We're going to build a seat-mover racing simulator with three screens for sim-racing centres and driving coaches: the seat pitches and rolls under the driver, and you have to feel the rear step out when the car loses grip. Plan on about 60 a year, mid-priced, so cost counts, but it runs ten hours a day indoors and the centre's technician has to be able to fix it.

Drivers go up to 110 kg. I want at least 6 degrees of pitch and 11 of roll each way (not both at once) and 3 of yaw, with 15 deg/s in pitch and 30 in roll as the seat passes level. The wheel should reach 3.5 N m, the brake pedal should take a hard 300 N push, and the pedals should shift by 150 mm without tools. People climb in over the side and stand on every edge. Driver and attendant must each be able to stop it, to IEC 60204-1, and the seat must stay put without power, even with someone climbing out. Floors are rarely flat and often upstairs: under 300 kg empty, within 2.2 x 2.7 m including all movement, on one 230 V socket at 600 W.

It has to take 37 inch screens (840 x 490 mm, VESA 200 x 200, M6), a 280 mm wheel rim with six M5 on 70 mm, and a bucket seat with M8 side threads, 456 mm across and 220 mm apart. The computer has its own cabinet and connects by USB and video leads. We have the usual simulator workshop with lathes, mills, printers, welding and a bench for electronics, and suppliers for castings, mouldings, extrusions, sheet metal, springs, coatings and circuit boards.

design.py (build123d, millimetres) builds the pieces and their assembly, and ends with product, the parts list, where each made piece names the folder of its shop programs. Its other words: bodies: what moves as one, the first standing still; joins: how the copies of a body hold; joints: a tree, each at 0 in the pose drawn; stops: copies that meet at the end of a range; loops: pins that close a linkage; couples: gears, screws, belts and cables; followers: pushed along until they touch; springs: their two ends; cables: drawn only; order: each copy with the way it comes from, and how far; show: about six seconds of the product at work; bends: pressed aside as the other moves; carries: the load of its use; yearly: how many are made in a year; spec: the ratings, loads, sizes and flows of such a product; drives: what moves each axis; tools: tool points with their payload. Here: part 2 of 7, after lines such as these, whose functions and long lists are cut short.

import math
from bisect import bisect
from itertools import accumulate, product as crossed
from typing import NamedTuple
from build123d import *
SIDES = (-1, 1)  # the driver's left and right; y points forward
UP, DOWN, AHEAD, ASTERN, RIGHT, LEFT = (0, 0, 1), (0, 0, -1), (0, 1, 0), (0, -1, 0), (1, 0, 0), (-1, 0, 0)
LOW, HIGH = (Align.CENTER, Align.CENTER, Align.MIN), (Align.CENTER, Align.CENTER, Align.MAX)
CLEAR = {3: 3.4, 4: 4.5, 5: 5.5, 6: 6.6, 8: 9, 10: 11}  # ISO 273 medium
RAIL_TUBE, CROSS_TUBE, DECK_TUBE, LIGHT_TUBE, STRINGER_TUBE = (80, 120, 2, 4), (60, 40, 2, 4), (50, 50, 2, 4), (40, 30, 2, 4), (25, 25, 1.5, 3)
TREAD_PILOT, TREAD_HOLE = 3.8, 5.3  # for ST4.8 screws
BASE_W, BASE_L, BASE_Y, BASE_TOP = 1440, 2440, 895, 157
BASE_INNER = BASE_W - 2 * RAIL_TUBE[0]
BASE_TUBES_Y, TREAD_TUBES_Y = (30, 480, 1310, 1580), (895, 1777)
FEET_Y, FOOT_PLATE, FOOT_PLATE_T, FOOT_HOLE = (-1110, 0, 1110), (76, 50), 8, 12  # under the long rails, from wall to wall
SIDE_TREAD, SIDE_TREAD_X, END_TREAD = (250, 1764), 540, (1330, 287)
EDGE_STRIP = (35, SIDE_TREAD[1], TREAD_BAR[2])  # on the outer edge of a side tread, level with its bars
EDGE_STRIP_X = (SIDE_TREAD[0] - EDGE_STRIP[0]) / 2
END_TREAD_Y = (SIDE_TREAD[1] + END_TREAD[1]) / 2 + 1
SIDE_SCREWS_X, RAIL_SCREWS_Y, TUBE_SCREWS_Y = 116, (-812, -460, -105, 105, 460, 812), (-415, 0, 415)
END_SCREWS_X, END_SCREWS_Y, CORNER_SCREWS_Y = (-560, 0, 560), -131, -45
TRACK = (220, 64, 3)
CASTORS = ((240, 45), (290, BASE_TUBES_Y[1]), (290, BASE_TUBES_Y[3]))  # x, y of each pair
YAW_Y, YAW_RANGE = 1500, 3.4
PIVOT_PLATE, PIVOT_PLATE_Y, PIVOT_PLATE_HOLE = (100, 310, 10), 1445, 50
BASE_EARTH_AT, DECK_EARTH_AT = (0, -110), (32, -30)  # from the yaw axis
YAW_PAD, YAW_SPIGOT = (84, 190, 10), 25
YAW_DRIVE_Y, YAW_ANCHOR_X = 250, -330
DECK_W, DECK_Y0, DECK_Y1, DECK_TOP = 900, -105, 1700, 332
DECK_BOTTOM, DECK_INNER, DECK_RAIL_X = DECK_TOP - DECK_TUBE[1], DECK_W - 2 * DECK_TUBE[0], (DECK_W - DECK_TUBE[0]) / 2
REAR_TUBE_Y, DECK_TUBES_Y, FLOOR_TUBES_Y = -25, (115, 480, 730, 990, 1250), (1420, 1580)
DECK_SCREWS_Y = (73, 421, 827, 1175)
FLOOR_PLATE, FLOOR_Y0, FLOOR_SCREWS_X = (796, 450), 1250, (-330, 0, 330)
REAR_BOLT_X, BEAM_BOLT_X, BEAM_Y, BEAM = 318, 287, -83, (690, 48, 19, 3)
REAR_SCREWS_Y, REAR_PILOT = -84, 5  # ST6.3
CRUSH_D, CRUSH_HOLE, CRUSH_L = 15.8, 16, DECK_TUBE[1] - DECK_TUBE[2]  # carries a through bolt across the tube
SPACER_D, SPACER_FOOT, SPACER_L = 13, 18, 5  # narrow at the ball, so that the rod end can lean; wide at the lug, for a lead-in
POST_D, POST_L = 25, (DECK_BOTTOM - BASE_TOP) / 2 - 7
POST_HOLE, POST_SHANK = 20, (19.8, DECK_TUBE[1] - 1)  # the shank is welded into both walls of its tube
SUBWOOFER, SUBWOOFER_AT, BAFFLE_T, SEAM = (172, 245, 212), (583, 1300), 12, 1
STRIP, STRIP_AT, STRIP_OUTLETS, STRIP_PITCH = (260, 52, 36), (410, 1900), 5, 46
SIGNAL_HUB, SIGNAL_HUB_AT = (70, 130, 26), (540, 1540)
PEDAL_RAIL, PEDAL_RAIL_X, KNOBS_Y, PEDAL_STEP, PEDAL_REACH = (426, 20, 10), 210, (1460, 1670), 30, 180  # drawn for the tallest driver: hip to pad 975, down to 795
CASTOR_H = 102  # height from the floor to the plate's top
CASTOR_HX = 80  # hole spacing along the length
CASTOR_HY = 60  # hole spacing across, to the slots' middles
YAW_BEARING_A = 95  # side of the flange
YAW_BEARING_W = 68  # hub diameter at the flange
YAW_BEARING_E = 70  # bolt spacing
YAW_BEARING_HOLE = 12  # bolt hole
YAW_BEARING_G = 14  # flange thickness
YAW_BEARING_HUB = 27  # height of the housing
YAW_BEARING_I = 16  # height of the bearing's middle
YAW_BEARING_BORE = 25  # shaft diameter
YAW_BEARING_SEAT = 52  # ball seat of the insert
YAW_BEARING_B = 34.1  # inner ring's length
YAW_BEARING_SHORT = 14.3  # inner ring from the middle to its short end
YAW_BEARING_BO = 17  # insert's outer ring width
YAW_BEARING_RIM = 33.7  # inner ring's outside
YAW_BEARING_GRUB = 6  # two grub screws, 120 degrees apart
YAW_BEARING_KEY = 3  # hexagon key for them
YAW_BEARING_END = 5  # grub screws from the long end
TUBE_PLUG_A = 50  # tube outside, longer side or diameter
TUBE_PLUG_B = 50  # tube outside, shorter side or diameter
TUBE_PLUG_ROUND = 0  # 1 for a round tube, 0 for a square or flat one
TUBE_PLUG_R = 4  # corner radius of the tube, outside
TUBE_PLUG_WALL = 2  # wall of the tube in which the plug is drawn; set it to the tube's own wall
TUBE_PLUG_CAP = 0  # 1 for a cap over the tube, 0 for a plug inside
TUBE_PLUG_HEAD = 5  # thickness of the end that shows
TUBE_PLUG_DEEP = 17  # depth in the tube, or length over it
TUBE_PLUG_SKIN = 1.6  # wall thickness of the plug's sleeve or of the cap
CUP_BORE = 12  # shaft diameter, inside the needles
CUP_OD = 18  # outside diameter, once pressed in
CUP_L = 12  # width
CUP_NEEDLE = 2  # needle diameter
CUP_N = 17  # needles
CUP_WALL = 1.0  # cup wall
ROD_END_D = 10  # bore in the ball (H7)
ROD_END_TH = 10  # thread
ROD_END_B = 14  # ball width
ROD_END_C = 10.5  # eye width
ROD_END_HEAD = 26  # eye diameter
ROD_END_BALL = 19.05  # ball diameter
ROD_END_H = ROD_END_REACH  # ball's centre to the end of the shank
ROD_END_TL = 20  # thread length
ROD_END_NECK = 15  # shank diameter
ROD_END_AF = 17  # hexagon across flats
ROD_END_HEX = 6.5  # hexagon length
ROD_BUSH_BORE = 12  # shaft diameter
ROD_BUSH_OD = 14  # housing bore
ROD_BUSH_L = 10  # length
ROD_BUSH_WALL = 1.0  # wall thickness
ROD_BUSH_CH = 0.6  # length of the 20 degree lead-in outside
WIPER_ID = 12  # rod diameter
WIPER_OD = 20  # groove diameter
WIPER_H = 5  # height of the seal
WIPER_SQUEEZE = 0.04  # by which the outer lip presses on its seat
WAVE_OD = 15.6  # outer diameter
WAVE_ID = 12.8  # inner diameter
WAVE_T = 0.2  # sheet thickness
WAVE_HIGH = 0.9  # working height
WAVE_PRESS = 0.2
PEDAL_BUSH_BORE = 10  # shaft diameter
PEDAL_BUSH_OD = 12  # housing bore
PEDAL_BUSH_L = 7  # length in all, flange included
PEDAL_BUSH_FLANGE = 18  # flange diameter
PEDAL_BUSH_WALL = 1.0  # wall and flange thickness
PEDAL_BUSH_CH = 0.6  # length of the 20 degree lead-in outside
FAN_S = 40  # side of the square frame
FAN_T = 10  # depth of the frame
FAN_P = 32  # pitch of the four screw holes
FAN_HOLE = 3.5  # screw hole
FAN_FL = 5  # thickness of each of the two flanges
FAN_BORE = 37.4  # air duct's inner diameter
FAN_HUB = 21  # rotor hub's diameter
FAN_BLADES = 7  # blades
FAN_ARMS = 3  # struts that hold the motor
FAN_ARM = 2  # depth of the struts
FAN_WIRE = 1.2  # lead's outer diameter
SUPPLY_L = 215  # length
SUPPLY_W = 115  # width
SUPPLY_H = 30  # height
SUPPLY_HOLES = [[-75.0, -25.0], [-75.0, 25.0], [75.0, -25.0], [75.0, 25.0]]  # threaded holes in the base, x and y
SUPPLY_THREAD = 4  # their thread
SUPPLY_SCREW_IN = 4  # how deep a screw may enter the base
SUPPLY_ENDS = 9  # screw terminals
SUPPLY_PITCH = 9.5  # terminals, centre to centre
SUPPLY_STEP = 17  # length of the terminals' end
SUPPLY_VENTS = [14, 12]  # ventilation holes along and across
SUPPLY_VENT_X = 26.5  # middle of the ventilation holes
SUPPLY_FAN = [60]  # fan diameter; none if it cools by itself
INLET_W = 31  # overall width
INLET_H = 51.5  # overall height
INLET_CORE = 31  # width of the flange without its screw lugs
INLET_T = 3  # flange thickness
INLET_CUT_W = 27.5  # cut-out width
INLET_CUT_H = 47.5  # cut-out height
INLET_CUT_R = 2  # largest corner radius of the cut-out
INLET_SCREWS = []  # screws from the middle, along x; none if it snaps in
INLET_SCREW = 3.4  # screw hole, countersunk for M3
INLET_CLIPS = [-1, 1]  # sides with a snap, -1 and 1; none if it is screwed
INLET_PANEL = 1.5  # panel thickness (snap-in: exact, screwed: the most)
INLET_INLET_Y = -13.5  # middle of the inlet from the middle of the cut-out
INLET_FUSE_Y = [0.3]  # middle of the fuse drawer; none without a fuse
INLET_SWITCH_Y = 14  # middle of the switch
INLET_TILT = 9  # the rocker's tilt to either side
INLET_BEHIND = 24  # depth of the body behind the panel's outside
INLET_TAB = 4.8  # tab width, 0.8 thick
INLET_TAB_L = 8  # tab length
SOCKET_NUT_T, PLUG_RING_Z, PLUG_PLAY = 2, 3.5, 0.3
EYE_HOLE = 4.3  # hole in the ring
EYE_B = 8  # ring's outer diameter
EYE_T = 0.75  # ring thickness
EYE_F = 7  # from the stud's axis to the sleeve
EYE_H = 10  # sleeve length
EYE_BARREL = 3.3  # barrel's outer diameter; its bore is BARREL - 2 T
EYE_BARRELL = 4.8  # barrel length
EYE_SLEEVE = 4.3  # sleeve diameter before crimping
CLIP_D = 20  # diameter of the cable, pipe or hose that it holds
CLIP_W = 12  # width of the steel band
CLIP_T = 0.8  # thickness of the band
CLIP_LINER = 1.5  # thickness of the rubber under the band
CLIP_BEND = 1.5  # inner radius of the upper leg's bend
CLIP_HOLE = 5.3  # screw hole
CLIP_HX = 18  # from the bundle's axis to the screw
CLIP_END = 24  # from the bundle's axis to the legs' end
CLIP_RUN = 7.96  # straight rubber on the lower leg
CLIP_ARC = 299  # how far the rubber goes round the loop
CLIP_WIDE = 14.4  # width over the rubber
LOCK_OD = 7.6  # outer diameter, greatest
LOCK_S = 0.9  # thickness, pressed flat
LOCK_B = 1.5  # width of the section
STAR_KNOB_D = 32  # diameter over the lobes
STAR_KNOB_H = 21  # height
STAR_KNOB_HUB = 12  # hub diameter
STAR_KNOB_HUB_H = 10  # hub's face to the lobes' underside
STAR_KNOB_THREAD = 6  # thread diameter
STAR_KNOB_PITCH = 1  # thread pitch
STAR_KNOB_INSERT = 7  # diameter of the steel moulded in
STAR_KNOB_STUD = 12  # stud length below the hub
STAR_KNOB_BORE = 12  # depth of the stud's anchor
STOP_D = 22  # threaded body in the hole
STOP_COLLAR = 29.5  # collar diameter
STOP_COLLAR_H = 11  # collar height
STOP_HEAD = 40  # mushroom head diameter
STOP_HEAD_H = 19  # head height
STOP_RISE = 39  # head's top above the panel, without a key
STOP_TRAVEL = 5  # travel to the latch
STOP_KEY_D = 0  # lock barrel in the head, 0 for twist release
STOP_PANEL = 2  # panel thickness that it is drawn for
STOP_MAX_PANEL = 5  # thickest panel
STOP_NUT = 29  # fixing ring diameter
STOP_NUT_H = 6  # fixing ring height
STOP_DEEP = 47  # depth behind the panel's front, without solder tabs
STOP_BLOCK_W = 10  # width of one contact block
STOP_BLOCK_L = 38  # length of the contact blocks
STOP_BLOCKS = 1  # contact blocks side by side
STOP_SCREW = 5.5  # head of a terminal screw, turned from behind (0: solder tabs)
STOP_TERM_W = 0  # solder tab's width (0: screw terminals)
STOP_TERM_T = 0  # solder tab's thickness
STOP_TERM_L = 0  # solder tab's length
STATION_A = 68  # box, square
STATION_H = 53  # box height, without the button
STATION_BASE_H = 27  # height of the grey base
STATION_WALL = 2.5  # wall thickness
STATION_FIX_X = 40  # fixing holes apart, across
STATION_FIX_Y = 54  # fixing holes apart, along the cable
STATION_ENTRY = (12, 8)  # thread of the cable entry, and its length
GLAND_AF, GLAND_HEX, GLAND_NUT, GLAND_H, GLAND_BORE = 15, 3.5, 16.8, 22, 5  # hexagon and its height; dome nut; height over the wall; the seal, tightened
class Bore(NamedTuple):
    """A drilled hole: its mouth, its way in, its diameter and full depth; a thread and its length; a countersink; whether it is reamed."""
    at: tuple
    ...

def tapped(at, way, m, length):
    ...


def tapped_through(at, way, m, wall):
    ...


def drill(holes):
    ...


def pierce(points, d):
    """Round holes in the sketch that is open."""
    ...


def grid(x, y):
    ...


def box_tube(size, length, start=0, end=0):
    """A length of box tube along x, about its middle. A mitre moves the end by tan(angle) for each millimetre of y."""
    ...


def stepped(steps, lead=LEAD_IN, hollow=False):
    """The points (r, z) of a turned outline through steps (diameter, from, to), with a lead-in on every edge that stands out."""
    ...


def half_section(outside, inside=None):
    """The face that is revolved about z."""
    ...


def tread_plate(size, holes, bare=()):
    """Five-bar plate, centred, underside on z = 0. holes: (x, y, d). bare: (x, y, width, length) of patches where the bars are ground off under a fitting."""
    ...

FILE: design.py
def make_yaw_bearing_housing():
    with BuildPart() as housing:
        with BuildSketch():
            RectangleRounded(YAW_BEARING_A, YAW_BEARING_A, (YAW_BEARING_A - YAW_BEARING_E) / 2)
        extrude(amount=YAW_BEARING_G)
        fillet(housing.edges().group_by(Axis.Z)[-1], 1.5)
        with Locations((0, 0, YAW_BEARING_G)):
            Cone(YAW_BEARING_W / 2 - 0.5, 0.46 * YAW_BEARING_W, YAW_BEARING_HUB - YAW_BEARING_G, align=(Align.CENTER, Align.CENTER, Align.MIN))
        with Locations(Pos(0, 0, (YAW_BEARING_G + YAW_BEARING_HUB) / 2 + 1) * Rot(0, 0, -90) * Rot(0, 90, 0)):  # the grease nipple
            Cylinder(3.5, YAW_BEARING_W / 2 + 4, align=(Align.CENTER, Align.CENTER, Align.MIN))
            Cylinder(2.2, YAW_BEARING_W / 2 + 8, align=(Align.CENTER, Align.CENTER, Align.MIN))
        with Locations((0, 0, YAW_BEARING_I)):
            Sphere(YAW_BEARING_SEAT / 2 + 0.05, mode=Mode.SUBTRACT)  # the insert swivels in this seat
        with Locations((0, 0, YAW_BEARING_I / 2)):
            Box(YAW_BEARING_SEAT + 0.1, YAW_BEARING_BO + 0.6, YAW_BEARING_I, mode=Mode.SUBTRACT)  # the insert goes in here, turned on edge
        Cylinder(0.42 * YAW_BEARING_A, 0.7 * YAW_BEARING_G, mode=Mode.SUBTRACT)  # the back is hollow
        with GridLocations(YAW_BEARING_E, YAW_BEARING_E, 2, 2):
            Cylinder(YAW_BEARING_HOLE / 2, 3 * YAW_BEARING_G, mode=Mode.SUBTRACT)
    return housing.part


def make_yaw_bearing_outer_ring():
    with BuildPart() as ring:
        Sphere(YAW_BEARING_SEAT / 2)
        Cylinder(YAW_BEARING_SEAT, YAW_BEARING_BO, mode=Mode.INTERSECT)
        Cylinder(YAW_BEARING_RIM / 2 + 0.05, YAW_BEARING_BO, mode=Mode.SUBTRACT)
        with Locations((0, 0, -YAW_BEARING_BO / 2), (0, 0, YAW_BEARING_BO / 2)):
            Cylinder(0.2 * YAW_BEARING_RIM + 0.3 * YAW_BEARING_SEAT, 2.4, mode=Mode.SUBTRACT)  # the seals lie a little deep
    return Pos(0, 0, YAW_BEARING_I) * ring.part


def make_yaw_bearing_inner_ring():
    with BuildPart() as ring:
        Cylinder(YAW_BEARING_RIM / 2, YAW_BEARING_B, align=(Align.CENTER, Align.CENTER, Align.MIN))
        chamfer(ring.edges().filter_by(GeomType.CIRCLE), 0.6)
        Cylinder(YAW_BEARING_BORE / 2, 3 * YAW_BEARING_B, mode=Mode.SUBTRACT)
        for turn in (-100, 20):
            side = Pos(0, 0, YAW_BEARING_B - YAW_BEARING_END) * Rot(0, 0, turn) * Pos(YAW_BEARING_RIM / 2, 0, 0) * Rot(0, 90, 0)
            with Locations(side):
                Cylinder(YAW_BEARING_GRUB / 2, 1.6, mode=Mode.SUBTRACT)  # a grub screw, just under the surface
            with BuildSketch(Plane(side)):
                RegularPolygon(YAW_BEARING_KEY / math.sqrt(3), 6)
            extrude(amount=-3, mode=Mode.SUBTRACT)
    return Pos(0, 0, YAW_BEARING_I - YAW_BEARING_SHORT) * ring.part


def tube_plug_helper(inset, z, height):
    """A slice of the tube's outline, set in by inset."""
    with BuildPart() as slice:
        with BuildSketch(Plane.XY.offset(z)):
            if TUBE_PLUG_ROUND:
                Circle(TUBE_PLUG_A / 2 - inset)
            else:
                RectangleRounded(TUBE_PLUG_A - 2 * inset, TUBE_PLUG_B - 2 * inset, max(TUBE_PLUG_R - inset, 0.5))
        extrude(amount=height)
    return slice.part


def make_tube_plug_plug():
    with BuildPart() as plug:
        if TUBE_PLUG_CAP:  # a soft sleeve, closed at the end
            add(tube_plug_helper(-TUBE_PLUG_SKIN, -TUBE_PLUG_DEEP, TUBE_PLUG_DEEP + TUBE_PLUG_HEAD))
            fillet(plug.faces().sort_by(Axis.Z)[-1].edges(), TUBE_PLUG_SKIN * 0.8)
            add(tube_plug_helper(0, -TUBE_PLUG_DEEP, TUBE_PLUG_DEEP), mode=Mode.SUBTRACT)
        else:
            add(tube_plug_helper(0, 0, TUBE_PLUG_HEAD))
            fillet(plug.faces().sort_by(Axis.Z)[-1].edges(), TUBE_PLUG_HEAD * 0.4)
            sleeve = TUBE_PLUG_WALL + 1.2  # the ribs fill the room between sleeve and tube
            add(tube_plug_helper(sleeve, -TUBE_PLUG_DEEP, TUBE_PLUG_DEEP))
            for k in range(4):
                add(tube_plug_helper(TUBE_PLUG_WALL, -TUBE_PLUG_DEEP * (k + 1) / 4.6, 0.9))
            add(tube_plug_helper(sleeve + TUBE_PLUG_SKIN, -TUBE_PLUG_DEEP, TUBE_PLUG_DEEP), mode=Mode.SUBTRACT)
    return plug.part


def make_cup_cup():
    with BuildPart() as cup:
        Cylinder(CUP_OD / 2, CUP_L)
        fillet(cup.edges().filter_by(GeomType.CIRCLE), 0.8 * CUP_WALL)  # drawn and rolled over
        Cylinder(CUP_OD / 2 - CUP_WALL, CUP_L - 2 * CUP_WALL, mode=Mode.SUBTRACT)
        Cylinder(CUP_BORE / 2 + 0.2 * CUP_NEEDLE, CUP_L / 2, align=(Align.CENTER, Align.CENTER, Align.MIN), mode=Mode.SUBTRACT)  # open at the top alone
    return Pos(0, 0, CUP_L / 2) * cup.part


def make_cup_needles():
    middle, room = (CUP_BORE + CUP_NEEDLE) / 2, CUP_L - 2 * CUP_WALL
    with BuildPart() as needles:
        Cylinder(middle + 0.25 * CUP_NEEDLE, room - 0.2)  # the cage
        Cylinder(middle - 0.2 * CUP_NEEDLE, room, mode=Mode.SUBTRACT)
        with PolarLocations(middle, CUP_N):
            Cylinder(CUP_NEEDLE / 2 - 0.01, room - 0.4 * CUP_NEEDLE - 0.6)
    return Pos(0, 0, CUP_L / 2) * needles.part


def make_rod_end_body():
    with BuildPart() as body:
        with Locations(Location((0, 0, 0), (90, 0, 0))):
            Cylinder(ROD_END_HEAD / 2, ROD_END_C)
        fillet(body.edges().filter_by(GeomType.CIRCLE), ROD_END_C * 0.15)
        with Locations((0, 0, -ROD_END_H)):
            Cylinder(ROD_END_NECK / 2, ROD_END_H - ROD_END_BALL / 4 - ROD_END_HEAD / 4, align=(Align.CENTER, Align.CENTER, Align.MIN))
        with BuildSketch(Plane.XY.offset(-ROD_END_H)):
            RegularPolygon(ROD_END_AF / 2, 6, major_radius=False)
        extrude(amount=ROD_END_HEX)
        with Locations((0, 0, -ROD_END_H)):
            Cylinder(ROD_END_TH / 2, ROD_END_TL, align=(Align.CENTER, Align.CENTER, Align.MIN), mode=Mode.SUBTRACT)  # tapped
        with Locations(Location((0, ROD_END_C / 2, 0), (90, 0, 0)), Location((0, -ROD_END_C / 2, 0), (90, 0, 0))):
            Cylinder(ROD_END_BALL * 0.35 + ROD_END_HEAD * 0.15, ROD_END_C * 0.1, mode=Mode.SUBTRACT)  # the race lies a little below the eye's faces
        Sphere(ROD_END_BALL / 2 + 0.03, mode=Mode.SUBTRACT)
    return body.part


def make_rod_end_ball():
    with BuildPart() as ball:
        Sphere(ROD_END_BALL / 2)
        Box(ROD_END_BALL, ROD_END_B, ROD_END_BALL, mode=Mode.INTERSECT)
        with Locations(Location((0, 0, 0), (90, 0, 0))):
            Cylinder(ROD_END_D / 2, ROD_END_B, mode=Mode.SUBTRACT)
    return ball.part


def make_rod_bush_bush():
    lead = ROD_BUSH_CH * math.tan(math.radians(20))
    with BuildPart() as bush:
        Cylinder(ROD_BUSH_OD / 2, ROD_BUSH_L, align=(Align.CENTER, Align.CENTER, Align.MIN))
        chamfer(bush.edges().filter_by(GeomType.CIRCLE), ROD_BUSH_CH, lead, reference=bush.faces().filter_by(GeomType.CYLINDER)[0])
        Cylinder(ROD_BUSH_BORE / 2, 3 * ROD_BUSH_L, mode=Mode.SUBTRACT)
        chamfer(bush.edges().filter_by(GeomType.CIRCLE).filter_by(lambda e: abs(e.radius - ROD_BUSH_BORE / 2) < 0.01), 0.2 * ROD_BUSH_WALL)
        with Locations((0, -ROD_BUSH_OD / 2, 0)):
            Box(0.1 + 0.008 * ROD_BUSH_OD, ROD_BUSH_OD, 3 * ROD_BUSH_L, mode=Mode.SUBTRACT)  # the joint
    return bush.part


def make_wiper_seal():
    r, w = WIPER_ID / 2, (WIPER_OD - WIPER_ID) / 2
    m = r + w / 2
    with BuildPart() as seal:
        with BuildSketch(Plane.XZ):
            with BuildLine():  # heel, outer lip, the open U, inner lip; the flanks stand back behind the lips
                Polyline((m, 0.55 * WIPER_H), (m - 0.2 * w, WIPER_H), (r + 0.12 * w, WIPER_H), (r, 0.82 * WIPER_H), (r + 0.05 * w, 0.4 * WIPER_H), (r + 0.02 * w, 0.06 * WIPER_H), (r + 0.07 * w, 0),
                         (r + 0.93 * w, 0), (r + 0.98 * w, 0.06 * WIPER_H), (r + 0.95 * w, 0.4 * WIPER_H), (r + w + WIPER_SQUEEZE, 0.82 * WIPER_H), (r + 0.88 * w, WIPER_H), (m + 0.2 * w, WIPER_H), (m, 0.55 * WIPER_H))
            make_face()
            fillet(vertices().sort_by(lambda v: abs(v.X - m) + abs(v.Z - 0.55 * WIPER_H))[0], 0.1 * w)
        revolve(axis=Axis.Z)
    return seal.part


def wave_helper(radius):
    turns = [math.radians(10 * i) for i in range(36)]
    wave = (WAVE_HIGH - WAVE_T) / 2 + WAVE_PRESS
    return Edge.make_spline([(radius * math.cos(a), radius * math.sin(a), wave + wave * math.cos(3 * a)) for a in turns], periodic=True)


def make_wave_washer():
    with BuildPart() as washer:
        sheet = Face.make_surface_from_curves(wave_helper(WAVE_ID / 2), wave_helper(WAVE_OD / 2))  # the waved underside
        extrude(sheet, amount=WAVE_T, dir=UP)
    return washer.part


def make_pedal_bush_bush():
    lead = PEDAL_BUSH_CH * math.tan(math.radians(20))
    with BuildPart() as bush:
        with Locations((0, 0, PEDAL_BUSH_WALL - PEDAL_BUSH_L)):
            Cylinder(PEDAL_BUSH_OD / 2, PEDAL_BUSH_L, align=(Align.CENTER, Align.CENTER, Align.MIN))
        chamfer(bush.edges().filter_by(GeomType.CIRCLE).sort_by(Axis.Z)[0], PEDAL_BUSH_CH, lead, reference=bush.faces().filter_by(GeomType.CYLINDER)[0])
        Cylinder(PEDAL_BUSH_FLANGE / 2, PEDAL_BUSH_WALL, align=(Align.CENTER, Align.CENTER, Align.MIN))
        Cylinder(PEDAL_BUSH_BORE / 2, 3 * PEDAL_BUSH_L, mode=Mode.SUBTRACT)
        fillet(bush.edges().filter_by(GeomType.CIRCLE).group_by(Axis.Z)[-1].sort_by(SortBy.RADIUS)[0], 0.9 * PEDAL_BUSH_WALL)  # the bend
        with Locations((0, -PEDAL_BUSH_FLANGE / 2, 0)):
            Box(0.1 + 0.008 * PEDAL_BUSH_OD, PEDAL_BUSH_FLANGE, 3 * PEDAL_BUSH_L, mode=Mode.SUBTRACT)  # the joint
    return bush.part


def make_fan_frame():
    with BuildPart() as frame:
        with BuildSketch(Plane.XY, Plane.XY.offset(FAN_T - FAN_FL)):
            RectangleRounded(FAN_S, FAN_S, (FAN_S - FAN_P) * 0.42)
        extrude(amount=FAN_FL)
        with Locations((0, 0, FAN_T / 2)):
            Cylinder(FAN_S / 2 - 0.2, FAN_T)
            Cylinder(FAN_BORE / 2, FAN_T, mode=Mode.SUBTRACT)
        with Locations((0, 0, FAN_ARM / 2)):
            Cylinder(FAN_HUB / 2, FAN_ARM)  # motor's base, with the circuit board inside
        reach = (FAN_BORE + 1 - FAN_HUB) / 2 + 1
        for k in range(FAN_ARMS):
            with Locations(Location((0, 0, 0), (0, 0, 360 / FAN_ARMS * k - 90)) * Location((FAN_HUB / 2 - 1 + reach / 2, 0, FAN_ARM / 2))):
                Box(reach, 2 * FAN_WIRE + 1.4, FAN_ARM)
        with Locations(*[(x, y, FAN_T / 2) for x in (-FAN_P / 2, FAN_P / 2) for y in (-FAN_P / 2, FAN_P / 2)]):
            Cylinder(FAN_HOLE / 2, FAN_T, mode=Mode.SUBTRACT)
        with Locations((0, -FAN_HUB / 2 + 1 - FAN_S / 2, FAN_WIRE / 2)):
            Box(2 * FAN_WIRE + 0.1, FAN_S, FAN_WIRE + 0.1, mode=Mode.SUBTRACT)  # the leads' channel, out through the flange
    return frame.part


def make_fan_rotor():
    low, high = FAN_ARM + 0.4, FAN_T - 0.5
    tall, tip = high - low - 0.8, FAN_BORE / 2 - 0.012 * FAN_S - 0.1
    with BuildPart() as blade:
        for r, lean in ((FAN_HUB / 2 - 0.6, 48), (tip + 2, 28)):
            c, s = math.cos(math.radians(lean)), math.sin(math.radians(lean))
            half = tall / s / 2 * 0.94
            with BuildSketch(Plane((r, 0, (low + high) / 2), (0, c, s), (1, 0, 0))):
                with BuildLine():
                    ThreePointArc((-half, 0), (0, half * 0.14 + 0.5 + FAN_S / 150), (half, 0))
                    ThreePointArc((half, 0), (0, half * 0.14), (-half, 0))
                make_face()
        loft()
        with Locations((0, 0, (low + high) / 2)):
            Cylinder(tip, high - low, mode=Mode.INTERSECT)
    with BuildPart() as rotor:
        with Locations((0, 0, (low + high) / 2)):
            Cylinder(FAN_HUB / 2, high - low)
        fillet(rotor.edges().group_by(Axis.Z)[-1], FAN_HUB * 0.04)
        for k in range(FAN_BLADES):
            add(blade.part.rotate(Axis.Z, 360 / FAN_BLADES * k))
    return rotor.part


def make_fan_leads():
    start, end = -FAN_HUB / 2 + 0.9, -FAN_S / 2 - 12  # the first 12 mm of about 300
    with BuildPart() as leads:
        with Locations(*[Location((x, (start + end) / 2, FAN_WIRE / 2), (90, 0, 0)) for x in (-FAN_WIRE / 2, FAN_WIRE / 2)]):
            Cylinder(FAN_WIRE / 2 - 0.02, start - end)
    return leads.part


def make_supply_supply():
    edge = SUPPLY_L / 2 - SUPPLY_STEP  # the cover ends here, the terminals begin
    side = -SUPPLY_W / 2 + 3 + SUPPLY_ENDS * SUPPLY_PITCH / 2  # middle of the terminals
    low = Align.CENTER, Align.CENTER, Align.MIN
    with BuildPart() as supply:
        with Locations((-SUPPLY_STEP / 2, 0, 0)):
            Box(SUPPLY_L - SUPPLY_STEP, SUPPLY_W, SUPPLY_H, align=low)
        Box(SUPPLY_L, SUPPLY_W, 1.5, align=low)
        with Locations((edge + SUPPLY_STEP / 2 - 1, side, 0)):
            Box(SUPPLY_STEP - 2, SUPPLY_ENDS * SUPPLY_PITCH + 1.5, SUPPLY_H - 13, align=low)
        with Locations(*[(edge + SUPPLY_STEP / 2 - 1, side + (k - SUPPLY_ENDS / 2) * SUPPLY_PITCH, 0) for k in range(SUPPLY_ENDS + 1)]):
            Box(SUPPLY_STEP - 2, 1.5, SUPPLY_H - 5, align=low)
        with Locations(*[(edge + SUPPLY_STEP / 2, side + (k + 0.5 - SUPPLY_ENDS / 2) * SUPPLY_PITCH, SUPPLY_H - 13) for k in range(SUPPLY_ENDS)]):
            Cylinder(SUPPLY_PITCH * 0.35, 2.5, align=low)  # terminal screws
        with Locations(*[(edge + SUPPLY_STEP / 2, side + (k + 0.5 - SUPPLY_ENDS / 2) * SUPPLY_PITCH, SUPPLY_H - 10.5) for k in range(SUPPLY_ENDS)]):
            Box(SUPPLY_PITCH * 0.6, 1, 1.6, mode=Mode.SUBTRACT)
        with Locations(Location((edge, SUPPLY_W / 2 - 5, SUPPLY_H / 2), (0, 90, 0))):
            Cylinder(2.5, 4, align=low)  # trims the output voltage
        with Locations((SUPPLY_VENT_X, 0, SUPPLY_H)):
            with GridLocations(8, 8, *SUPPLY_VENTS):
                Cylinder(2.5, 2, mode=Mode.SUBTRACT)
        for fan in SUPPLY_FAN:
            with BuildSketch(Plane.XY.offset(SUPPLY_H)):
                with Locations((-SUPPLY_L / 2 + fan / 2 + 8, 0)):
                    for r in (1, 0.78, 0.56):
                        Circle(r * fan / 2)
                        Circle(r * fan / 2 - 4, mode=Mode.SUBTRACT)
                    Rectangle(fan, 3, mode=Mode.SUBTRACT)
                    Rectangle(3, fan, mode=Mode.SUBTRACT)
            extrude(amount=-1, mode=Mode.SUBTRACT)
        with Locations(*[(x, y, 0) for x, y in SUPPLY_HOLES]):
            Cylinder(SUPPLY_THREAD / 2, SUPPLY_SCREW_IN, align=low, mode=Mode.SUBTRACT)
    return supply.part


def make_supply_terminal_cover():
    edge = SUPPLY_L / 2 - SUPPLY_STEP
    with BuildPart() as cover:
        with Locations((edge + 0.3, -SUPPLY_W / 2 + 3 + SUPPLY_ENDS * SUPPLY_PITCH / 2, SUPPLY_H - 0.5)):
            Box(SUPPLY_STEP - 0.3, SUPPLY_ENDS * SUPPLY_PITCH + 1.5, 1.2, align=(Align.MIN, Align.CENTER, Align.MAX))
        with Locations((SUPPLY_L / 2, -SUPPLY_W / 2 + 3 + SUPPLY_ENDS * SUPPLY_PITCH / 2, SUPPLY_H - 0.5)):
            Box(1.2, SUPPLY_ENDS * SUPPLY_PITCH + 1.5, 7, align=(Align.MAX, Align.CENTER, Align.MAX))
    return cover.part


def make_inlet_inlet():
    floor = INLET_T - 16.5  # the pins stand on it
    with BuildPart() as inlet:
        with BuildSketch():
            RectangleRounded(INLET_CORE, INLET_H, 2)
            for x in INLET_SCREWS:
                with Locations((x, 0)):
                    Circle(INLET_W / 2 - abs(x))
            make_hull()
        extrude(amount=INLET_T)
        with BuildSketch():
            RectangleRounded(INLET_CUT_W - 0.4, INLET_CUT_H - 0.4, INLET_CUT_R + 0.3)
        extrude(amount=-INLET_BEHIND)
        with BuildSketch(Plane.XY.offset(INLET_T)):
            with Locations((0, INLET_INLET_Y)):
                Polygon((-12.3, -8.3), (12.3, -8.3), (12.3, 3.3), (7.3, 8.3), (-7.3, 8.3), (-12.3, 3.3), align=None)
        extrude(amount=-16.5, mode=Mode.SUBTRACT)
        with Locations((-7, INLET_INLET_Y - 2, floor - 0.5), (7, INLET_INLET_Y - 2, floor - 0.5), (0, INLET_INLET_Y + 2, floor - 0.5)):
            Box(2, 4, 15.5, align=(Align.CENTER, Align.CENTER, Align.MIN))
        with Locations((-7, INLET_INLET_Y - 2, -INLET_BEHIND), (7, INLET_INLET_Y - 2, -INLET_BEHIND), (0, INLET_INLET_Y + 2, -INLET_BEHIND), *[(x, INLET_SWITCH_Y + y, -INLET_BEHIND) for x in (-4, 4) for y in (-3.5, 3.5)]):
            Box(0.8, INLET_TAB, 2 * INLET_TAB_L)
        with Locations((0, INLET_SWITCH_Y, INLET_T)):
            Box(19.2, 13, 18, mode=Mode.SUBTRACT)  # the rocker's well
        for x in INLET_SCREWS:
            with Locations((x, 0, INLET_T)):
                CounterSinkHole(INLET_SCREW / 2, 3.2)
        for side in INLET_CLIPS:  # snaps that spring out behind the panel
            with BuildSketch(Plane.XZ):
                Polygon((side * (INLET_CUT_W / 2 - 0.5), -INLET_PANEL - 0.1), (side * (INLET_CUT_W / 2 + 1), -INLET_PANEL - 0.1), (side * (INLET_CUT_W / 2 - 0.5), -INLET_PANEL - 7), align=None)
            extrude(amount=4, both=True)
        for y in INLET_FUSE_Y:
            with BuildSketch(Plane.XY.offset(INLET_T)):
                with Locations((0, y)):
                    Rectangle(24, 8)
                    Rectangle(23, 7, mode=Mode.SUBTRACT)
                with Locations((0, y - 3)):
                    Rectangle(7, 2)  # notch to pull the drawer out
            extrude(amount=-1.5, mode=Mode.SUBTRACT)
    return inlet.part


def make_inlet_rocker():
    with BuildPart() as rocker:
        with BuildSketch(Plane.XZ):
            Polygon((-8.8, 3.2), (0, 1.8), (8.8, 3.2), (8.2, -3), (-8.2, -3), align=None)
        extrude(amount=6.3, both=True)
    return rocker.part.moved(Location((0, INLET_SWITCH_Y, INLET_T - 1), (0, -INLET_TILT, 0)))


def pin_circles(gx, z, r):
    with BuildSketch(Plane.XY.offset(z)) as circles:
        with PolarLocations(gx.circle / 2, gx.pins, start_angle=90 + 180 / gx.pins):
            Circle(r)
    return circles.sketch


def make_socket_shell(gx):
    with BuildPart() as shell:
        Cylinder(gx.thread / 2, gx.back, align=HIGH)
        Cylinder(gx.flange / 2, gx.flange_t, align=HIGH)
        Cylinder(gx.thread / 2, gx.front, align=LOW)
        chamfer(shell.faces().sort_by(Axis.Z)[-1].edges(), 0.4)
        Hole(gx.inside / 2)
        with Locations((0, gx.inside / 2, 0)):  # the slot for the plug's key
            Box(2.2, 1.2, gx.front + 1, align=LOW, mode=Mode.SUBTRACT)
    return shell.part


def make_socket_insert(gx):
    with BuildPart() as insert:
        with Locations((0, 0, -gx.back)):
            Cylinder(gx.inside / 2 - 0.03, gx.back + 1, align=LOW)
        extrude(pin_circles(gx, -gx.back, gx.pin / 2 + 0.03), gx.back + 1, mode=Mode.SUBTRACT)
    return insert.part


def make_socket_pins(gx):
    with BuildPart() as pins:
        extrude(pin_circles(gx, -gx.back - gx.cup, gx.pin / 2), gx.cup + gx.back + gx.front - 2)
        chamfer(pins.faces().group_by(Axis.Z)[-1].edges(), 0.2 * gx.pin)
        extrude(pin_circles(gx, -gx.back - gx.cup, 0.32 * gx.pin), gx.cup - 0.5, mode=Mode.SUBTRACT)  # hollow ends for the solder
    return pins.part


def make_socket_nut(gx):
    with BuildPart() as nut:
        with BuildSketch(Plane.XY.offset(2)):
            RegularPolygon(gx.nut / 2, 6, major_radius=False)
            Circle(gx.thread / 2 + 0.04, mode=Mode.SUBTRACT)
        extrude(amount=SOCKET_NUT_T)
    return nut.part


def make_plug_body(gx):
    sleeve, wide, stop = gx.inside - PLUG_PLAY, gx.thread + 1, gx.front - 1
    back, clamp = stop + 3.7, gx.plug_l - 3.5
    with BuildPart() as body:
        Cylinder(sleeve / 2, back, align=LOW)
        with Locations((0, 0, stop + 0.2)):  # keeps the ring on
            Cylinder(sleeve / 2 + 0.7, 1.3, align=LOW)
        with Locations((0, sleeve / 2 - 0.2, 0)):  # the key
            Box(1.8, 0.9, stop, align=LOW)
        revolve(half_section([(wide / 2, back), (wide / 2, gx.plug_l - 11), (gx.cable / 2 + 2, gx.plug_l - 8), (gx.cable / 2 + 2, gx.plug_l)]), Axis.Z)
        with Locations((0, 0, clamp)):  # the cable clamp: two ears, drawn together by two screws
            Box(wide, 5, 5)
            Box(wide + 1, 1.2, 8, mode=Mode.SUBTRACT)
        with Locations(*[Location((s * (wide / 2 - 1.6), -2.5, clamp), (90, 0, 0)) for s in SIDES]):
            Cylinder(1.5, 1.2, align=LOW)
        with Locations(*[(s * (wide / 2 - 1.6), -3.7, clamp) for s in SIDES]):
            Box(3, 1.2, 0.6, mode=Mode.SUBTRACT)
        Hole(gx.cable / 2)
        Cylinder(sleeve / 2 - 0.7, back, align=LOW, mode=Mode.SUBTRACT)
    return body.part


def make_plug_ring(gx):
    with BuildPart() as ring:
        with BuildSketch(Plane.XY.offset(PLUG_RING_Z)):
            Circle(gx.flange / 2)
            with PolarLocations(gx.flange / 2, 30):  # the grip
                Rectangle(0.7, 0.8, mode=Mode.SUBTRACT)
        extrude(amount=gx.front + 2.6 - PLUG_RING_Z)
        Cylinder(gx.thread / 2 + 0.04, gx.front + 0.6, align=LOW, mode=Mode.SUBTRACT)
        Hole((gx.inside - PLUG_PLAY) / 2 + 0.1)
    return ring.part


def make_plug_insert(gx):
    with BuildPart() as insert:
        with Locations((0, 0, 0.4)):
            Cylinder((gx.inside - PLUG_PLAY) / 2 - 0.73, gx.front + 1, align=LOW)
        extrude(pin_circles(gx, 0.4, gx.pin / 2 + 0.38), gx.front + 1, mode=Mode.SUBTRACT)
    return insert.part


def make_plug_contacts(gx):
    with BuildPart() as contacts:
        extrude(pin_circles(gx, 0.6, gx.pin / 2 + 0.35), gx.front + 1)
        extrude(pin_circles(gx, 0.6, gx.pin / 2 + 0.03), gx.front - 1, mode=Mode.SUBTRACT)
    return contacts.part


def make_eye_terminal():
    with BuildPart() as terminal:
        with BuildSketch():
            Circle(EYE_B / 2)
            with Locations((EYE_F / 2 - 0.1, 0)):
                Rectangle(EYE_F - 0.2, 0.85 * EYE_BARREL)  # the neck, which runs into the barrel
            Circle(EYE_HOLE / 2, mode=Mode.SUBTRACT)
        extrude(amount=EYE_T)
        with BuildSketch(Plane.YZ.offset(EYE_F - 0.8)):
            with Locations((0, EYE_BARREL / 2)):
                Circle(EYE_BARREL / 2)
                Circle(EYE_BARREL / 2 - EYE_T, mode=Mode.SUBTRACT)
        extrude(amount=EYE_BARRELL)
    return terminal.part


def make_eye_sleeve():
    with BuildPart() as sleeve:
        with BuildSketch(Plane.YZ.offset(EYE_F)):
            with Locations((0, EYE_BARREL / 2)):
                Circle(EYE_SLEEVE / 2)
                Circle(EYE_BARREL / 2 + 0.03, mode=Mode.SUBTRACT)
        extrude(amount=EYE_H)
        fillet(sleeve.edges().filter_by(GeomType.CIRCLE).group_by(Axis.X)[-1].sort_by(SortBy.RADIUS)[-1], 0.2)
    return sleeve.part


def make_clip_band(d=CLIP_D, screw=CLIP_HX, end=CLIP_END):
    r, b = d / 2 + CLIP_LINER + CLIP_T / 2, CLIP_BEND + CLIP_T / 2  # to the middle of the band: the loop, the upper leg's bend
    zl, zu = r + CLIP_T / 2, 1.5 * CLIP_T + 0.2
    fall = math.asin((zl - zu - b) / (r + b))
    xb = (r + b) * math.cos(fall)
    deg = math.degrees(fall)
    with BuildPart() as band:
        with BuildLine(Plane.XZ) as path:
            Line((end, CLIP_T / 2), (0, CLIP_T / 2))
            CenterArc((0, zl), r, -90, -270 - deg)
            CenterArc((xb, zu + b), b, 180 - deg, 90 + deg)
            Line((xb, zu), (end, zu))
        with BuildSketch(Plane(origin=(end, 0, CLIP_T / 2), x_dir=(0, 1, 0), z_dir=(-1, 0, 0))):
            Rectangle(CLIP_W, CLIP_T)
        sweep(path=path.line)
        with Locations((screw, 0)):
            Cylinder(CLIP_HOLE / 2, 10, mode=Mode.SUBTRACT)
        fillet(band.edges().filter_by(Axis.Z).group_by(Axis.X)[-1], 0.4 * CLIP_W)  # the legs' rounded ends
    return band.part

def make_clip_liner(d=CLIP_D, run=CLIP_RUN, arc=CLIP_ARC):
    r = d / 2 + CLIP_LINER  # the band's inside
    zl = r + CLIP_T
    with BuildPart() as liner:
        with BuildSketch(Plane.YZ) as channel:  # a channel that grips the band's edges
            with Locations((0, (CLIP_T + CLIP_LINER - 0.8) / 2)):
                Rectangle(CLIP_WIDE, CLIP_T + CLIP_LINER + 0.8)
            with Locations((0, CLIP_T / 2)):
                Rectangle(CLIP_W + 0.1, CLIP_T + 0.1, mode=Mode.SUBTRACT)
            with Locations((0, -0.5)):
                Rectangle(CLIP_W - 4, 1.2, mode=Mode.SUBTRACT)
        extrude(amount=run)
        revolve(channel.sketch, axis=Axis((0, 0, zl), (0, 1, 0)), revolution_arc=arc)
        split(bisect_by=Plane.XY)  # the screw presses the lips flat on the face below
    return liner.part


def make_lock_washer():
    with BuildPart() as washer:
        Cylinder(LOCK_OD / 2, LOCK_S, align=(Align.CENTER, Align.CENTER, Align.MIN))
        Cylinder(LOCK_OD / 2 - LOCK_B, 3 * LOCK_S, mode=Mode.SUBTRACT)
        with Locations(Location((LOCK_OD / 2, 0, LOCK_S / 2), (30, 0, 0))):  # the slanting split
            Box(LOCK_OD / 2, 0.12 * LOCK_B + 0.1, 4 * LOCK_S, mode=Mode.SUBTRACT)
    return washer.part


def make_star_knob():
    with BuildPart() as knob:
        with BuildSketch(Plane.XY.offset(STAR_KNOB_HUB_H)) as star:
            Circle(STAR_KNOB_D / 2)
            with PolarLocations(STAR_KNOB_D * 0.56, 7):
                Circle(STAR_KNOB_D * 0.15, mode=Mode.SUBTRACT)
            fillet(star.vertices(), STAR_KNOB_D * 0.06)
        extrude(amount=STAR_KNOB_H - STAR_KNOB_HUB_H)
        with Locations((0, 0, STAR_KNOB_H - STAR_KNOB_D * 0.9)):
            Sphere(STAR_KNOB_D * 0.9, mode=Mode.INTERSECT)  # domed top
        fillet(knob.faces().sort_by(Axis.Z)[-1].edges(), STAR_KNOB_D * 0.03)
        Cylinder(STAR_KNOB_HUB / 2, STAR_KNOB_HUB_H, align=LOW)
        Cylinder(STAR_KNOB_INSERT / 2, STAR_KNOB_BORE + 1, align=LOW, mode=Mode.SUBTRACT)
    return knob.part


def make_star_knob_stud():
    with BuildPart() as stud:
        Cylinder(STAR_KNOB_INSERT / 2, STAR_KNOB_BORE + 1, align=LOW)
        Cylinder(STAR_KNOB_THREAD / 2, STAR_KNOB_STUD, align=HIGH)
        chamfer(stud.edges().sort_by(Axis.Z)[0], STAR_KNOB_PITCH * 0.6)
    return stud.part


def make_stop_body():
    with BuildPart() as body:
        Cylinder(STOP_COLLAR / 2, STOP_COLLAR_H, align=(Align.CENTER, Align.CENTER, Align.MIN))
        fillet(body.edges().group_by(Axis.Z)[-1], 1.2)
        Cylinder(STOP_D / 2, STOP_MAX_PANEL + STOP_NUT_H + 2, rotation=(180, 0, 0), align=(Align.CENTER, Align.CENTER, Align.MIN))
        with Locations((0, 0, STOP_COLLAR_H)):
            Cylinder(0.41 * STOP_D + 0.15, 2 * STOP_TRAVEL + 2, mode=Mode.SUBTRACT)  # the head's stem slides here
    return body.part


def make_stop_head():
    with BuildPart() as head:
        with Locations((0, 0, STOP_RISE - STOP_HEAD_H / 2)):
            Cylinder(STOP_HEAD / 2, STOP_HEAD_H)
        fillet(head.edges().group_by(Axis.Z)[-1], 0.5 * STOP_HEAD_H)
        fillet(head.edges().group_by(Axis.Z)[0], 1.5)
        with Locations((0, 0, STOP_COLLAR_H - 0.8)):
            Cylinder(0.41 * STOP_D, STOP_RISE - STOP_COLLAR_H - 2, align=(Align.CENTER, Align.CENTER, Align.MIN))
        if STOP_KEY_D:
            with Locations((0, 0, STOP_RISE - 1)):
                Cylinder(STOP_KEY_D / 2, 5, align=(Align.CENTER, Align.CENTER, Align.MIN))
            with Locations((0, 0, STOP_RISE + 4)):
                Box(2, 0.55 * STOP_KEY_D, 6, mode=Mode.SUBTRACT)  # keyway
        else:
            with BuildSketch(Plane.XY.offset(STOP_RISE)):  # arrows that show the way to turn
                for a in (0, 120, 240):
                    SlotArc(CenterArc((0, 0), 0.19 * STOP_HEAD, a, 60), 0.035 * STOP_HEAD)
                    with Locations(Location((0.19 * STOP_HEAD * math.cos(math.radians(a)), 0.19 * STOP_HEAD * math.sin(math.radians(a)), 0), (0, 0, a + 30))):
                        RegularPolygon(0.07 * STOP_HEAD, 3)
            extrude(amount=-0.7, mode=Mode.SUBTRACT)
    return head.part


def make_stop_nut():
    with BuildPart() as nut:
        with Locations((0, 0, -STOP_PANEL - STOP_NUT_H / 2)):
            Cylinder(STOP_NUT / 2, STOP_NUT_H)
            with PolarLocations(STOP_NUT / 2, 12):
                Cylinder(0.05 * STOP_NUT, STOP_NUT_H, mode=Mode.SUBTRACT)
            Cylinder(STOP_D / 2, STOP_NUT_H, mode=Mode.SUBTRACT)
    return nut.part


def make_stop_contacts():
    top = -STOP_MAX_PANEL - STOP_NUT_H - 2
    with BuildPart() as contacts:
        with Locations((0, 0, top - 3)):
            Box(STOP_COLLAR, STOP_COLLAR, 6)  # coupling on the body's end
        fillet(contacts.edges().filter_by(Axis.Z), 2)
        with Locations((0, 0, (top - 6 - STOP_DEEP) / 2)):
            with GridLocations(STOP_BLOCK_W, 0, STOP_BLOCKS, 1):
                Box(STOP_BLOCK_W - 0.3, STOP_BLOCK_L, STOP_DEEP + top - 6)
        if STOP_SCREW:
            with GridLocations(STOP_BLOCK_W, STOP_BLOCK_L, STOP_BLOCKS, 2):
                with Locations((0, 0, 8 - STOP_DEEP)):
                    Box(4.5, 12, 4.5, mode=Mode.SUBTRACT)  # the wire goes in at the block's end
            with GridLocations(STOP_BLOCK_W, STOP_BLOCK_L - 10, STOP_BLOCKS, 2):
                with Locations((0, 0, -STOP_DEEP)):
                    Cylinder(STOP_SCREW / 2 + 0.5, 6, mode=Mode.SUBTRACT)
                with Locations((0, 0, 2.2 - STOP_DEEP)):
                    Cylinder(STOP_SCREW / 2, 2.4)  # terminal screw, sunk
                with Locations((0, 0, 1 - STOP_DEEP)):
                    Box(STOP_SCREW, 1, 1.6, mode=Mode.SUBTRACT)
        else:
            with Locations((0, 0, -STOP_DEEP - STOP_TERM_L / 2)):
                with GridLocations(STOP_BLOCK_W, STOP_BLOCK_L - 1.6 * STOP_TERM_W, STOP_BLOCKS, 2):
                    Box(STOP_TERM_W, STOP_TERM_T, STOP_TERM_L)
    return contacts.part


def make_station_base():
    d, long = STATION_ENTRY
    with BuildPart() as base:
        with BuildSketch():
            RectangleRounded(STATION_A, STATION_A, 5)
        extrude(amount=STATION_BASE_H)
        with BuildSketch(Plane.XY.offset(STATION_WALL)):
            RectangleRounded(STATION_A - 2 * STATION_WALL, STATION_A - 2 * STATION_WALL, 5 - STATION_WALL / 2)
        extrude(amount=STATION_BASE_H, mode=Mode.SUBTRACT)
        with GridLocations(STATION_FIX_X, STATION_FIX_Y, 2, 2):
            Hole(CLEAR[4] / 2)
        with Locations(Plane((0, -STATION_A / 2, STATION_BASE_H / 2), z_dir=AHEAD)):
            Cylinder(d / 2 + 3, long, align=LOW)
            Cylinder(d / 2, long, align=LOW, mode=Mode.SUBTRACT)
    return base.part


def make_station_lid():
    """With the button's collar and its contact block."""
    with BuildPart() as lid:
        with BuildSketch(Plane.XY.offset(STATION_BASE_H)):
            RectangleRounded(STATION_A, STATION_A, 5)
        extrude(amount=STATION_H - STATION_BASE_H)
        fillet(lid.edges().group_by(Axis.Z)[-1], 2)
        with BuildSketch(Plane.XY.offset(STATION_BASE_H)):
            RectangleRounded(STATION_A - 2 * STATION_WALL, STATION_A - 2 * STATION_WALL, 5 - STATION_WALL / 2)
        extrude(amount=STATION_H - STATION_BASE_H - STATION_WALL, mode=Mode.SUBTRACT)
        with Locations((0, 0, STATION_H)):
            add(make_stop_body())
            with GridLocations(STATION_A - 13, STATION_A - 13, 2, 2):  # sunk lid screws
                Cylinder(3, 3, mode=Mode.SUBTRACT)
        with Locations((0, 0, STATION_H - STOP_DEEP)):
            Box(STOP_BLOCK_W, STOP_BLOCK_L, STOP_DEEP - STATION_WALL - STOP_NUT_H, align=LOW)
    return lid.part


def make_cable_gland():
    d, long = STATION_ENTRY
    with BuildPart() as gland:
        revolve(half_section([(d / 2, -long), (d / 2, GLAND_HEX + 2), (GLAND_NUT / 2, GLAND_HEX + 2), (GLAND_NUT / 2, GLAND_H - 6), (d / 2, GLAND_H)]), Axis.Z)
        with BuildSketch():
            RegularPolygon(GLAND_AF / 2, 6, major_radius=False)
        extrude(amount=GLAND_HEX)
        Hole(GLAND_BORE / 2)
    return gland.part


# ---------------------------------------------------------------- Base
def pilots(points, z, wall=2, d=TREAD_PILOT):
    return [Bore((x, y, z), DOWN, d, wall + 1) for x, y in points]


def post_holes(size, x):
    """An anchor post's hole through both walls, and a vent in the side."""
    return [Bore((x, 0, size[1] / 2), DOWN, POST_HOLE, size[1] + 1), Bore((x + 2 * size[0], -size[0] / 2, 0), AHEAD, 4, size[2] + 1)]


LONG_RAIL_L, END_RAIL_L = BASE_L - RAIL_TUBE[0], BASE_W - RAIL_TUBE[0]  # on the middle line; the inner side of a rail is +y
LONG_RAIL_HOLES = pilots([(y, END_RAIL_L / 2 - SIDE_TREAD_X - SIDE_SCREWS_X) for y in (*RAIL_SCREWS_Y, *(s * (END_TREAD_Y - CORNER_SCREWS_Y) for s in SIDES))], RAIL_TUBE[1] / 2)
LONG_RAIL_HOLES += [Bore((y, 0, -RAIL_TUBE[1] / 2), UP, FOOT_HOLE, RAIL_TUBE[2] + 1) for y in FEET_Y]
END_RAIL_HOLES = pilots([(x, LONG_RAIL_L / 2 - END_TREAD_Y + END_SCREWS_Y) for x in END_SCREWS_X], RAIL_TUBE[1] / 2)
BASE_TUBE_HOLES, TREAD_TUBE_HOLES = (pilots([(s * (SIDE_TREAD_X - SIDE_SCREWS_X), 0) for s in SIDES], size[1] / 2) for size in (CROSS_TUBE, LIGHT_TUBE))
ANCHOR_TUBE_L = BASE_TUBES_Y[1] - BASE_TUBES_Y[0] - CROSS_TUBE[0]
ANCHOR_TUBE_HOLES = post_holes(LIGHT_TUBE, YAW_DRIVE_Y - sum(BASE_TUBES_Y[:2]) / 2)
SHORT_STRINGER_L = TREAD_TUBES_Y[0] - BASE_TUBES_Y[1] - (CROSS_TUBE[0] + LIGHT_TUBE[0]) / 2
FOOT_PLATE_HOLES = [tapped_through((0, 0, FOOT_PLATE_T), DOWN, 10, FOOT_PLATE_T)]
PIVOT_PLATE_HOLES = [tapped_through((x, y, PIVOT_PLATE[2]), DOWN, 10, PIVOT_PLATE[2]) for x, y in grid(YAW_BEARING_E, YAW_BEARING_E)] + [tapped_through((*BASE_EARTH_AT, PIVOT_PLATE[2]), DOWN, 4, PIVOT_PLATE[2])]
POST_OUTLINE = stepped([(POST_SHANK[0], -POST_SHANK[1], 0), (POST_D, 0, POST_L - SPACER_L), (SPACER_D + 1, POST_L - SPACER_L, POST_L)])
POST_HOLES = [tapped((0, 0, POST_L), DOWN, 10, 20)]
EDGE_SCREWS, SIDE_TREAD_SCREWS = [(SIDE_SCREWS_X, y) for y in RAIL_SCREWS_Y], [(-SIDE_SCREWS_X, y) for y in TUBE_SCREWS_Y]
END_TREAD_SCREWS = [(x, END_SCREWS_Y) for x in END_SCREWS_X] + [(s * (SIDE_TREAD_X + SIDE_SCREWS_X), CORNER_SCREWS_Y) for s in SIDES]


def vent(size):
    """Lets the air out of a tube that is welded shut, and takes the screw of a cable clip."""
    return [Bore((0, 0, -size[1] / 2), UP, TREAD_PILOT, size[2] + 1)]


def drilled_tube(size, length, holes, start=0, end=0):
    with BuildPart() as tube:
        add(box_tube(size, length, start, end))
        drill(holes)
    return tube.part


def make_long_rail():
    return drilled_tube(RAIL_TUBE, LONG_RAIL_L, LONG_RAIL_HOLES, 45, -45)


def make_end_rail():
    return drilled_tube(RAIL_TUBE, END_RAIL_L, END_RAIL_HOLES, 45, -45)


def make_base_tube():
    return drilled_tube(CROSS_TUBE, BASE_INNER, BASE_TUBE_HOLES)


def make_tread_tube():
    return drilled_tube(LIGHT_TUBE, BASE_INNER, TREAD_TUBE_HOLES)


def make_anchor_tube():
    return drilled_tube(LIGHT_TUBE, ANCHOR_TUBE_L, ANCHOR_TUBE_HOLES)


def make_long_stringer():
    return drilled_tube(STRINGER_TUBE, ANCHOR_TUBE_L, vent(STRINGER_TUBE))


def make_short_stringer():
    return drilled_tube(STRINGER_TUBE, SHORT_STRINGER_L, vent(STRINGER_TUBE))


def make_foot_plate():
    with BuildPart() as plate:
        with BuildSketch():
            RectangleRounded(*FOOT_PLATE, 4)
        extrude(amount=FOOT_PLATE_T)
        drill(FOOT_PLATE_HOLES)
    return plate.part


def make_track():
    with BuildPart() as track:
        with BuildSketch():
            RectangleRounded(*TRACK[:2], 5)
        extrude(amount=TRACK[2])
    return track.part


def make_pivot_plate():
    with BuildPart() as plate:
        with BuildSketch():
            with Locations((0, PIVOT_PLATE_Y - YAW_Y)):
                RectangleRounded(*PIVOT_PLATE[:2], 10)
            pierce([(0, 0)], PIVOT_PLATE_HOLE)
        extrude(amount=PIVOT_PLATE[2])
        drill(PIVOT_PLATE_HOLES)
    return plate.part


def make_anchor_post():  # carries a rod end of the yaw cylinder
    with BuildPart() as post:
        revolve(half_section(POST_OUTLINE), Axis.Z)
        drill(POST_HOLES)
    return post.part


def make_side_tread():
    return tread_plate(SIDE_TREAD, [(x, y, TREAD_HOLE) for x, y in EDGE_SCREWS + SIDE_TREAD_SCREWS], [(EDGE_STRIP_X, 0, *EDGE_STRIP[:2])])


def make_edge_strip():
    with BuildPart() as strip:
        with BuildSketch():
            with Locations((EDGE_STRIP_X, 0)):
                RectangleRounded(*EDGE_STRIP[:2], 3)
            pierce(EDGE_SCREWS, TREAD_HOLE)
        extrude(amount=EDGE_STRIP[2])
    return strip.part


def make_end_tread():
    return tread_plate(END_TREAD, [(x, y, TREAD_HOLE) for x, y in END_TREAD_SCREWS])


def make_subwoofer():
    w, d, h = SUBWOOFER
    with BuildPart() as case:
        with Locations((0, 0, 8)):
            Box(w, d, h, align=LOW)
        fillet(case.edges().filter_by(Axis.Y), 6)
        with Locations((0, 0, 15)):
            Box(w - 14, d - 14, h - 14, align=LOW, mode=Mode.SUBTRACT)
        with Locations(Plane((0.22 * w, -d / 2, 0.82 * h), z_dir=AHEAD)):  # bass port
            Cylinder(29, 90, align=LOW)
            Cylinder(25, 90, align=LOW, mode=Mode.SUBTRACT)
            Cone(32, 25, 6, align=LOW, mode=Mode.SUBTRACT)
        with BuildSketch(Plane.XZ.offset(d / 2 - BAFFLE_T)):  # seam of the front panel
            with Locations((0, 8 + h / 2)):
                Rectangle(w, h)
                RectangleRounded(w - 2 * SEAM, h - 2 * SEAM, 6 - SEAM, mode=Mode.SUBTRACT)
        extrude(amount=SEAM, mode=Mode.SUBTRACT)
        with Locations(*grid(w - 50, d - 60)):
            Cylinder(18, 8, align=LOW)
    return case.part


def make_socket_strip():
    with BuildPart() as strip:
        Box(*STRIP, align=LOW)
        fillet(strip.edges().filter_by(Axis.Z), 8)
        with Locations((0, 0, STRIP[2])):
            with GridLocations(STRIP_PITCH, 0, STRIP_OUTLETS, 1):
                Hole(19, 17)  # CEE 7/3
    return strip.part


def make_signal_hub():
    with BuildPart() as hub:
        Box(*SIGNAL_HUB, align=LOW)
        fillet(hub.edges().filter_by(Axis.Z), 6)
        with Locations(Plane((SIGNAL_HUB[0] / 2, 0, SIGNAL_HUB[2] / 2), x_dir=AHEAD, z_dir=RIGHT)):
            with GridLocations(16, 0, 7, 1):
                Box(12.5, 5.2, 18, mode=Mode.SUBTRACT)  # USB type A and DisplayPort
    return hub.part


# ---------------------------------------------------------------- Deck
def castor_turn(x, y):
    """A castor's axle points at the yaw axis."""
    return math.degrees(math.atan2(x, YAW_Y - y))


DECK_RAIL_L, DECK_MIDDLE = DECK_Y1 - DECK_Y0, (DECK_Y0 + DECK_Y1) / 2
DECK_RAIL_HOLES = pilots([(y - DECK_MIDDLE, 0) for y in DECK_SCREWS_Y], DECK_TUBE[1] / 2) + pilots([(REAR_SCREWS_Y - DECK_MIDDLE, 0)], DECK_TUBE[1] / 2, d=REAR_PILOT)
REAR_TUBE_HOLES = [Bore((s * REAR_BOLT_X, 0, t * DECK_TUBE[1] / 2), (0, 0, -t), d, DECK_TUBE[2] + 1) for t, d in ((1, CLEAR[10]), (-1, CRUSH_HOLE)) for s in SIDES]
CRUSH_OUTLINE, CRUSH_BORE = stepped([(CRUSH_D, 0, CRUSH_L)], 0.3), stepped([(CLEAR[10], 0, CRUSH_L)], 0.3, hollow=True)
FLOOR_TUBE_HOLES, FLOOR_SCREWS = pilots([(x, 0) for x in FLOOR_SCREWS_X], DECK_TUBE[1] / 2), list(crossed(FLOOR_SCREWS_X, FLOOR_TUBES_Y))
FLOOR_Y = FLOOR_Y0 + FLOOR_PLATE[1] / 2
PEDAL_RAIL_HOLES = [tapped_through((y - FLOOR_Y, 0, PEDAL_RAIL[2] / 2), DOWN, STAR_KNOB_THREAD, PEDAL_RAIL[2]) for y in range(KNOBS_Y[0] - PEDAL_REACH, KNOBS_Y[1] + 1, PEDAL_STEP)]
LEVER_TUBE_L = DECK_TUBES_Y[1] - DECK_TUBES_Y[0] - DECK_TUBE[0]
LEVER_TUBE_HOLES = post_holes(DECK_TUBE, YAW_DRIVE_Y - sum(DECK_TUBES_Y[:2]) / 2)
CASTOR_BOLTS, CASTOR_TOP = grid(CASTOR_HX, CASTOR_HY), BASE_TOP + TRACK[2] + CASTOR_H
TAIL_BOLTS = [Vector(s * x, y) + Vector(p).rotate(Axis.Z, castor_turn(s * x, y)) for x, y in CASTORS[:1] for s in SIDES for p in CASTOR_BOLTS]
CASTOR_PAD_T = DECK_BOTTOM - CASTOR_TOP
CASTOR_PAD_HOLES = [tapped_through((x, y, CASTOR_PAD_T), DOWN, 8, CASTOR_PAD_T) for x, y in CASTOR_BOLTS]
YAW_PAD_HOLES = [Bore((0, 0, YAW_PAD[2]), DOWN, YAW_SPIGOT, YAW_PAD[2] + 1, ream=True), tapped_through((*DECK_EARTH_AT, 0), UP, 4, YAW_PAD[2])]
YAW_BEARING_Z = BASE_TOP + PIVOT_PLATE[2]
YAW_PIN_Z = YAW_BEARING_Z + YAW_BEARING_I - YAW_BEARING_SHORT + 1
YAW_PIN_STEPS = (YAW_BEARING_B - 1, DECK_BOTTOM - YAW_PAD[2] - YAW_PIN_Z, DECK_BOTTOM - 1 - YAW_PIN_Z)
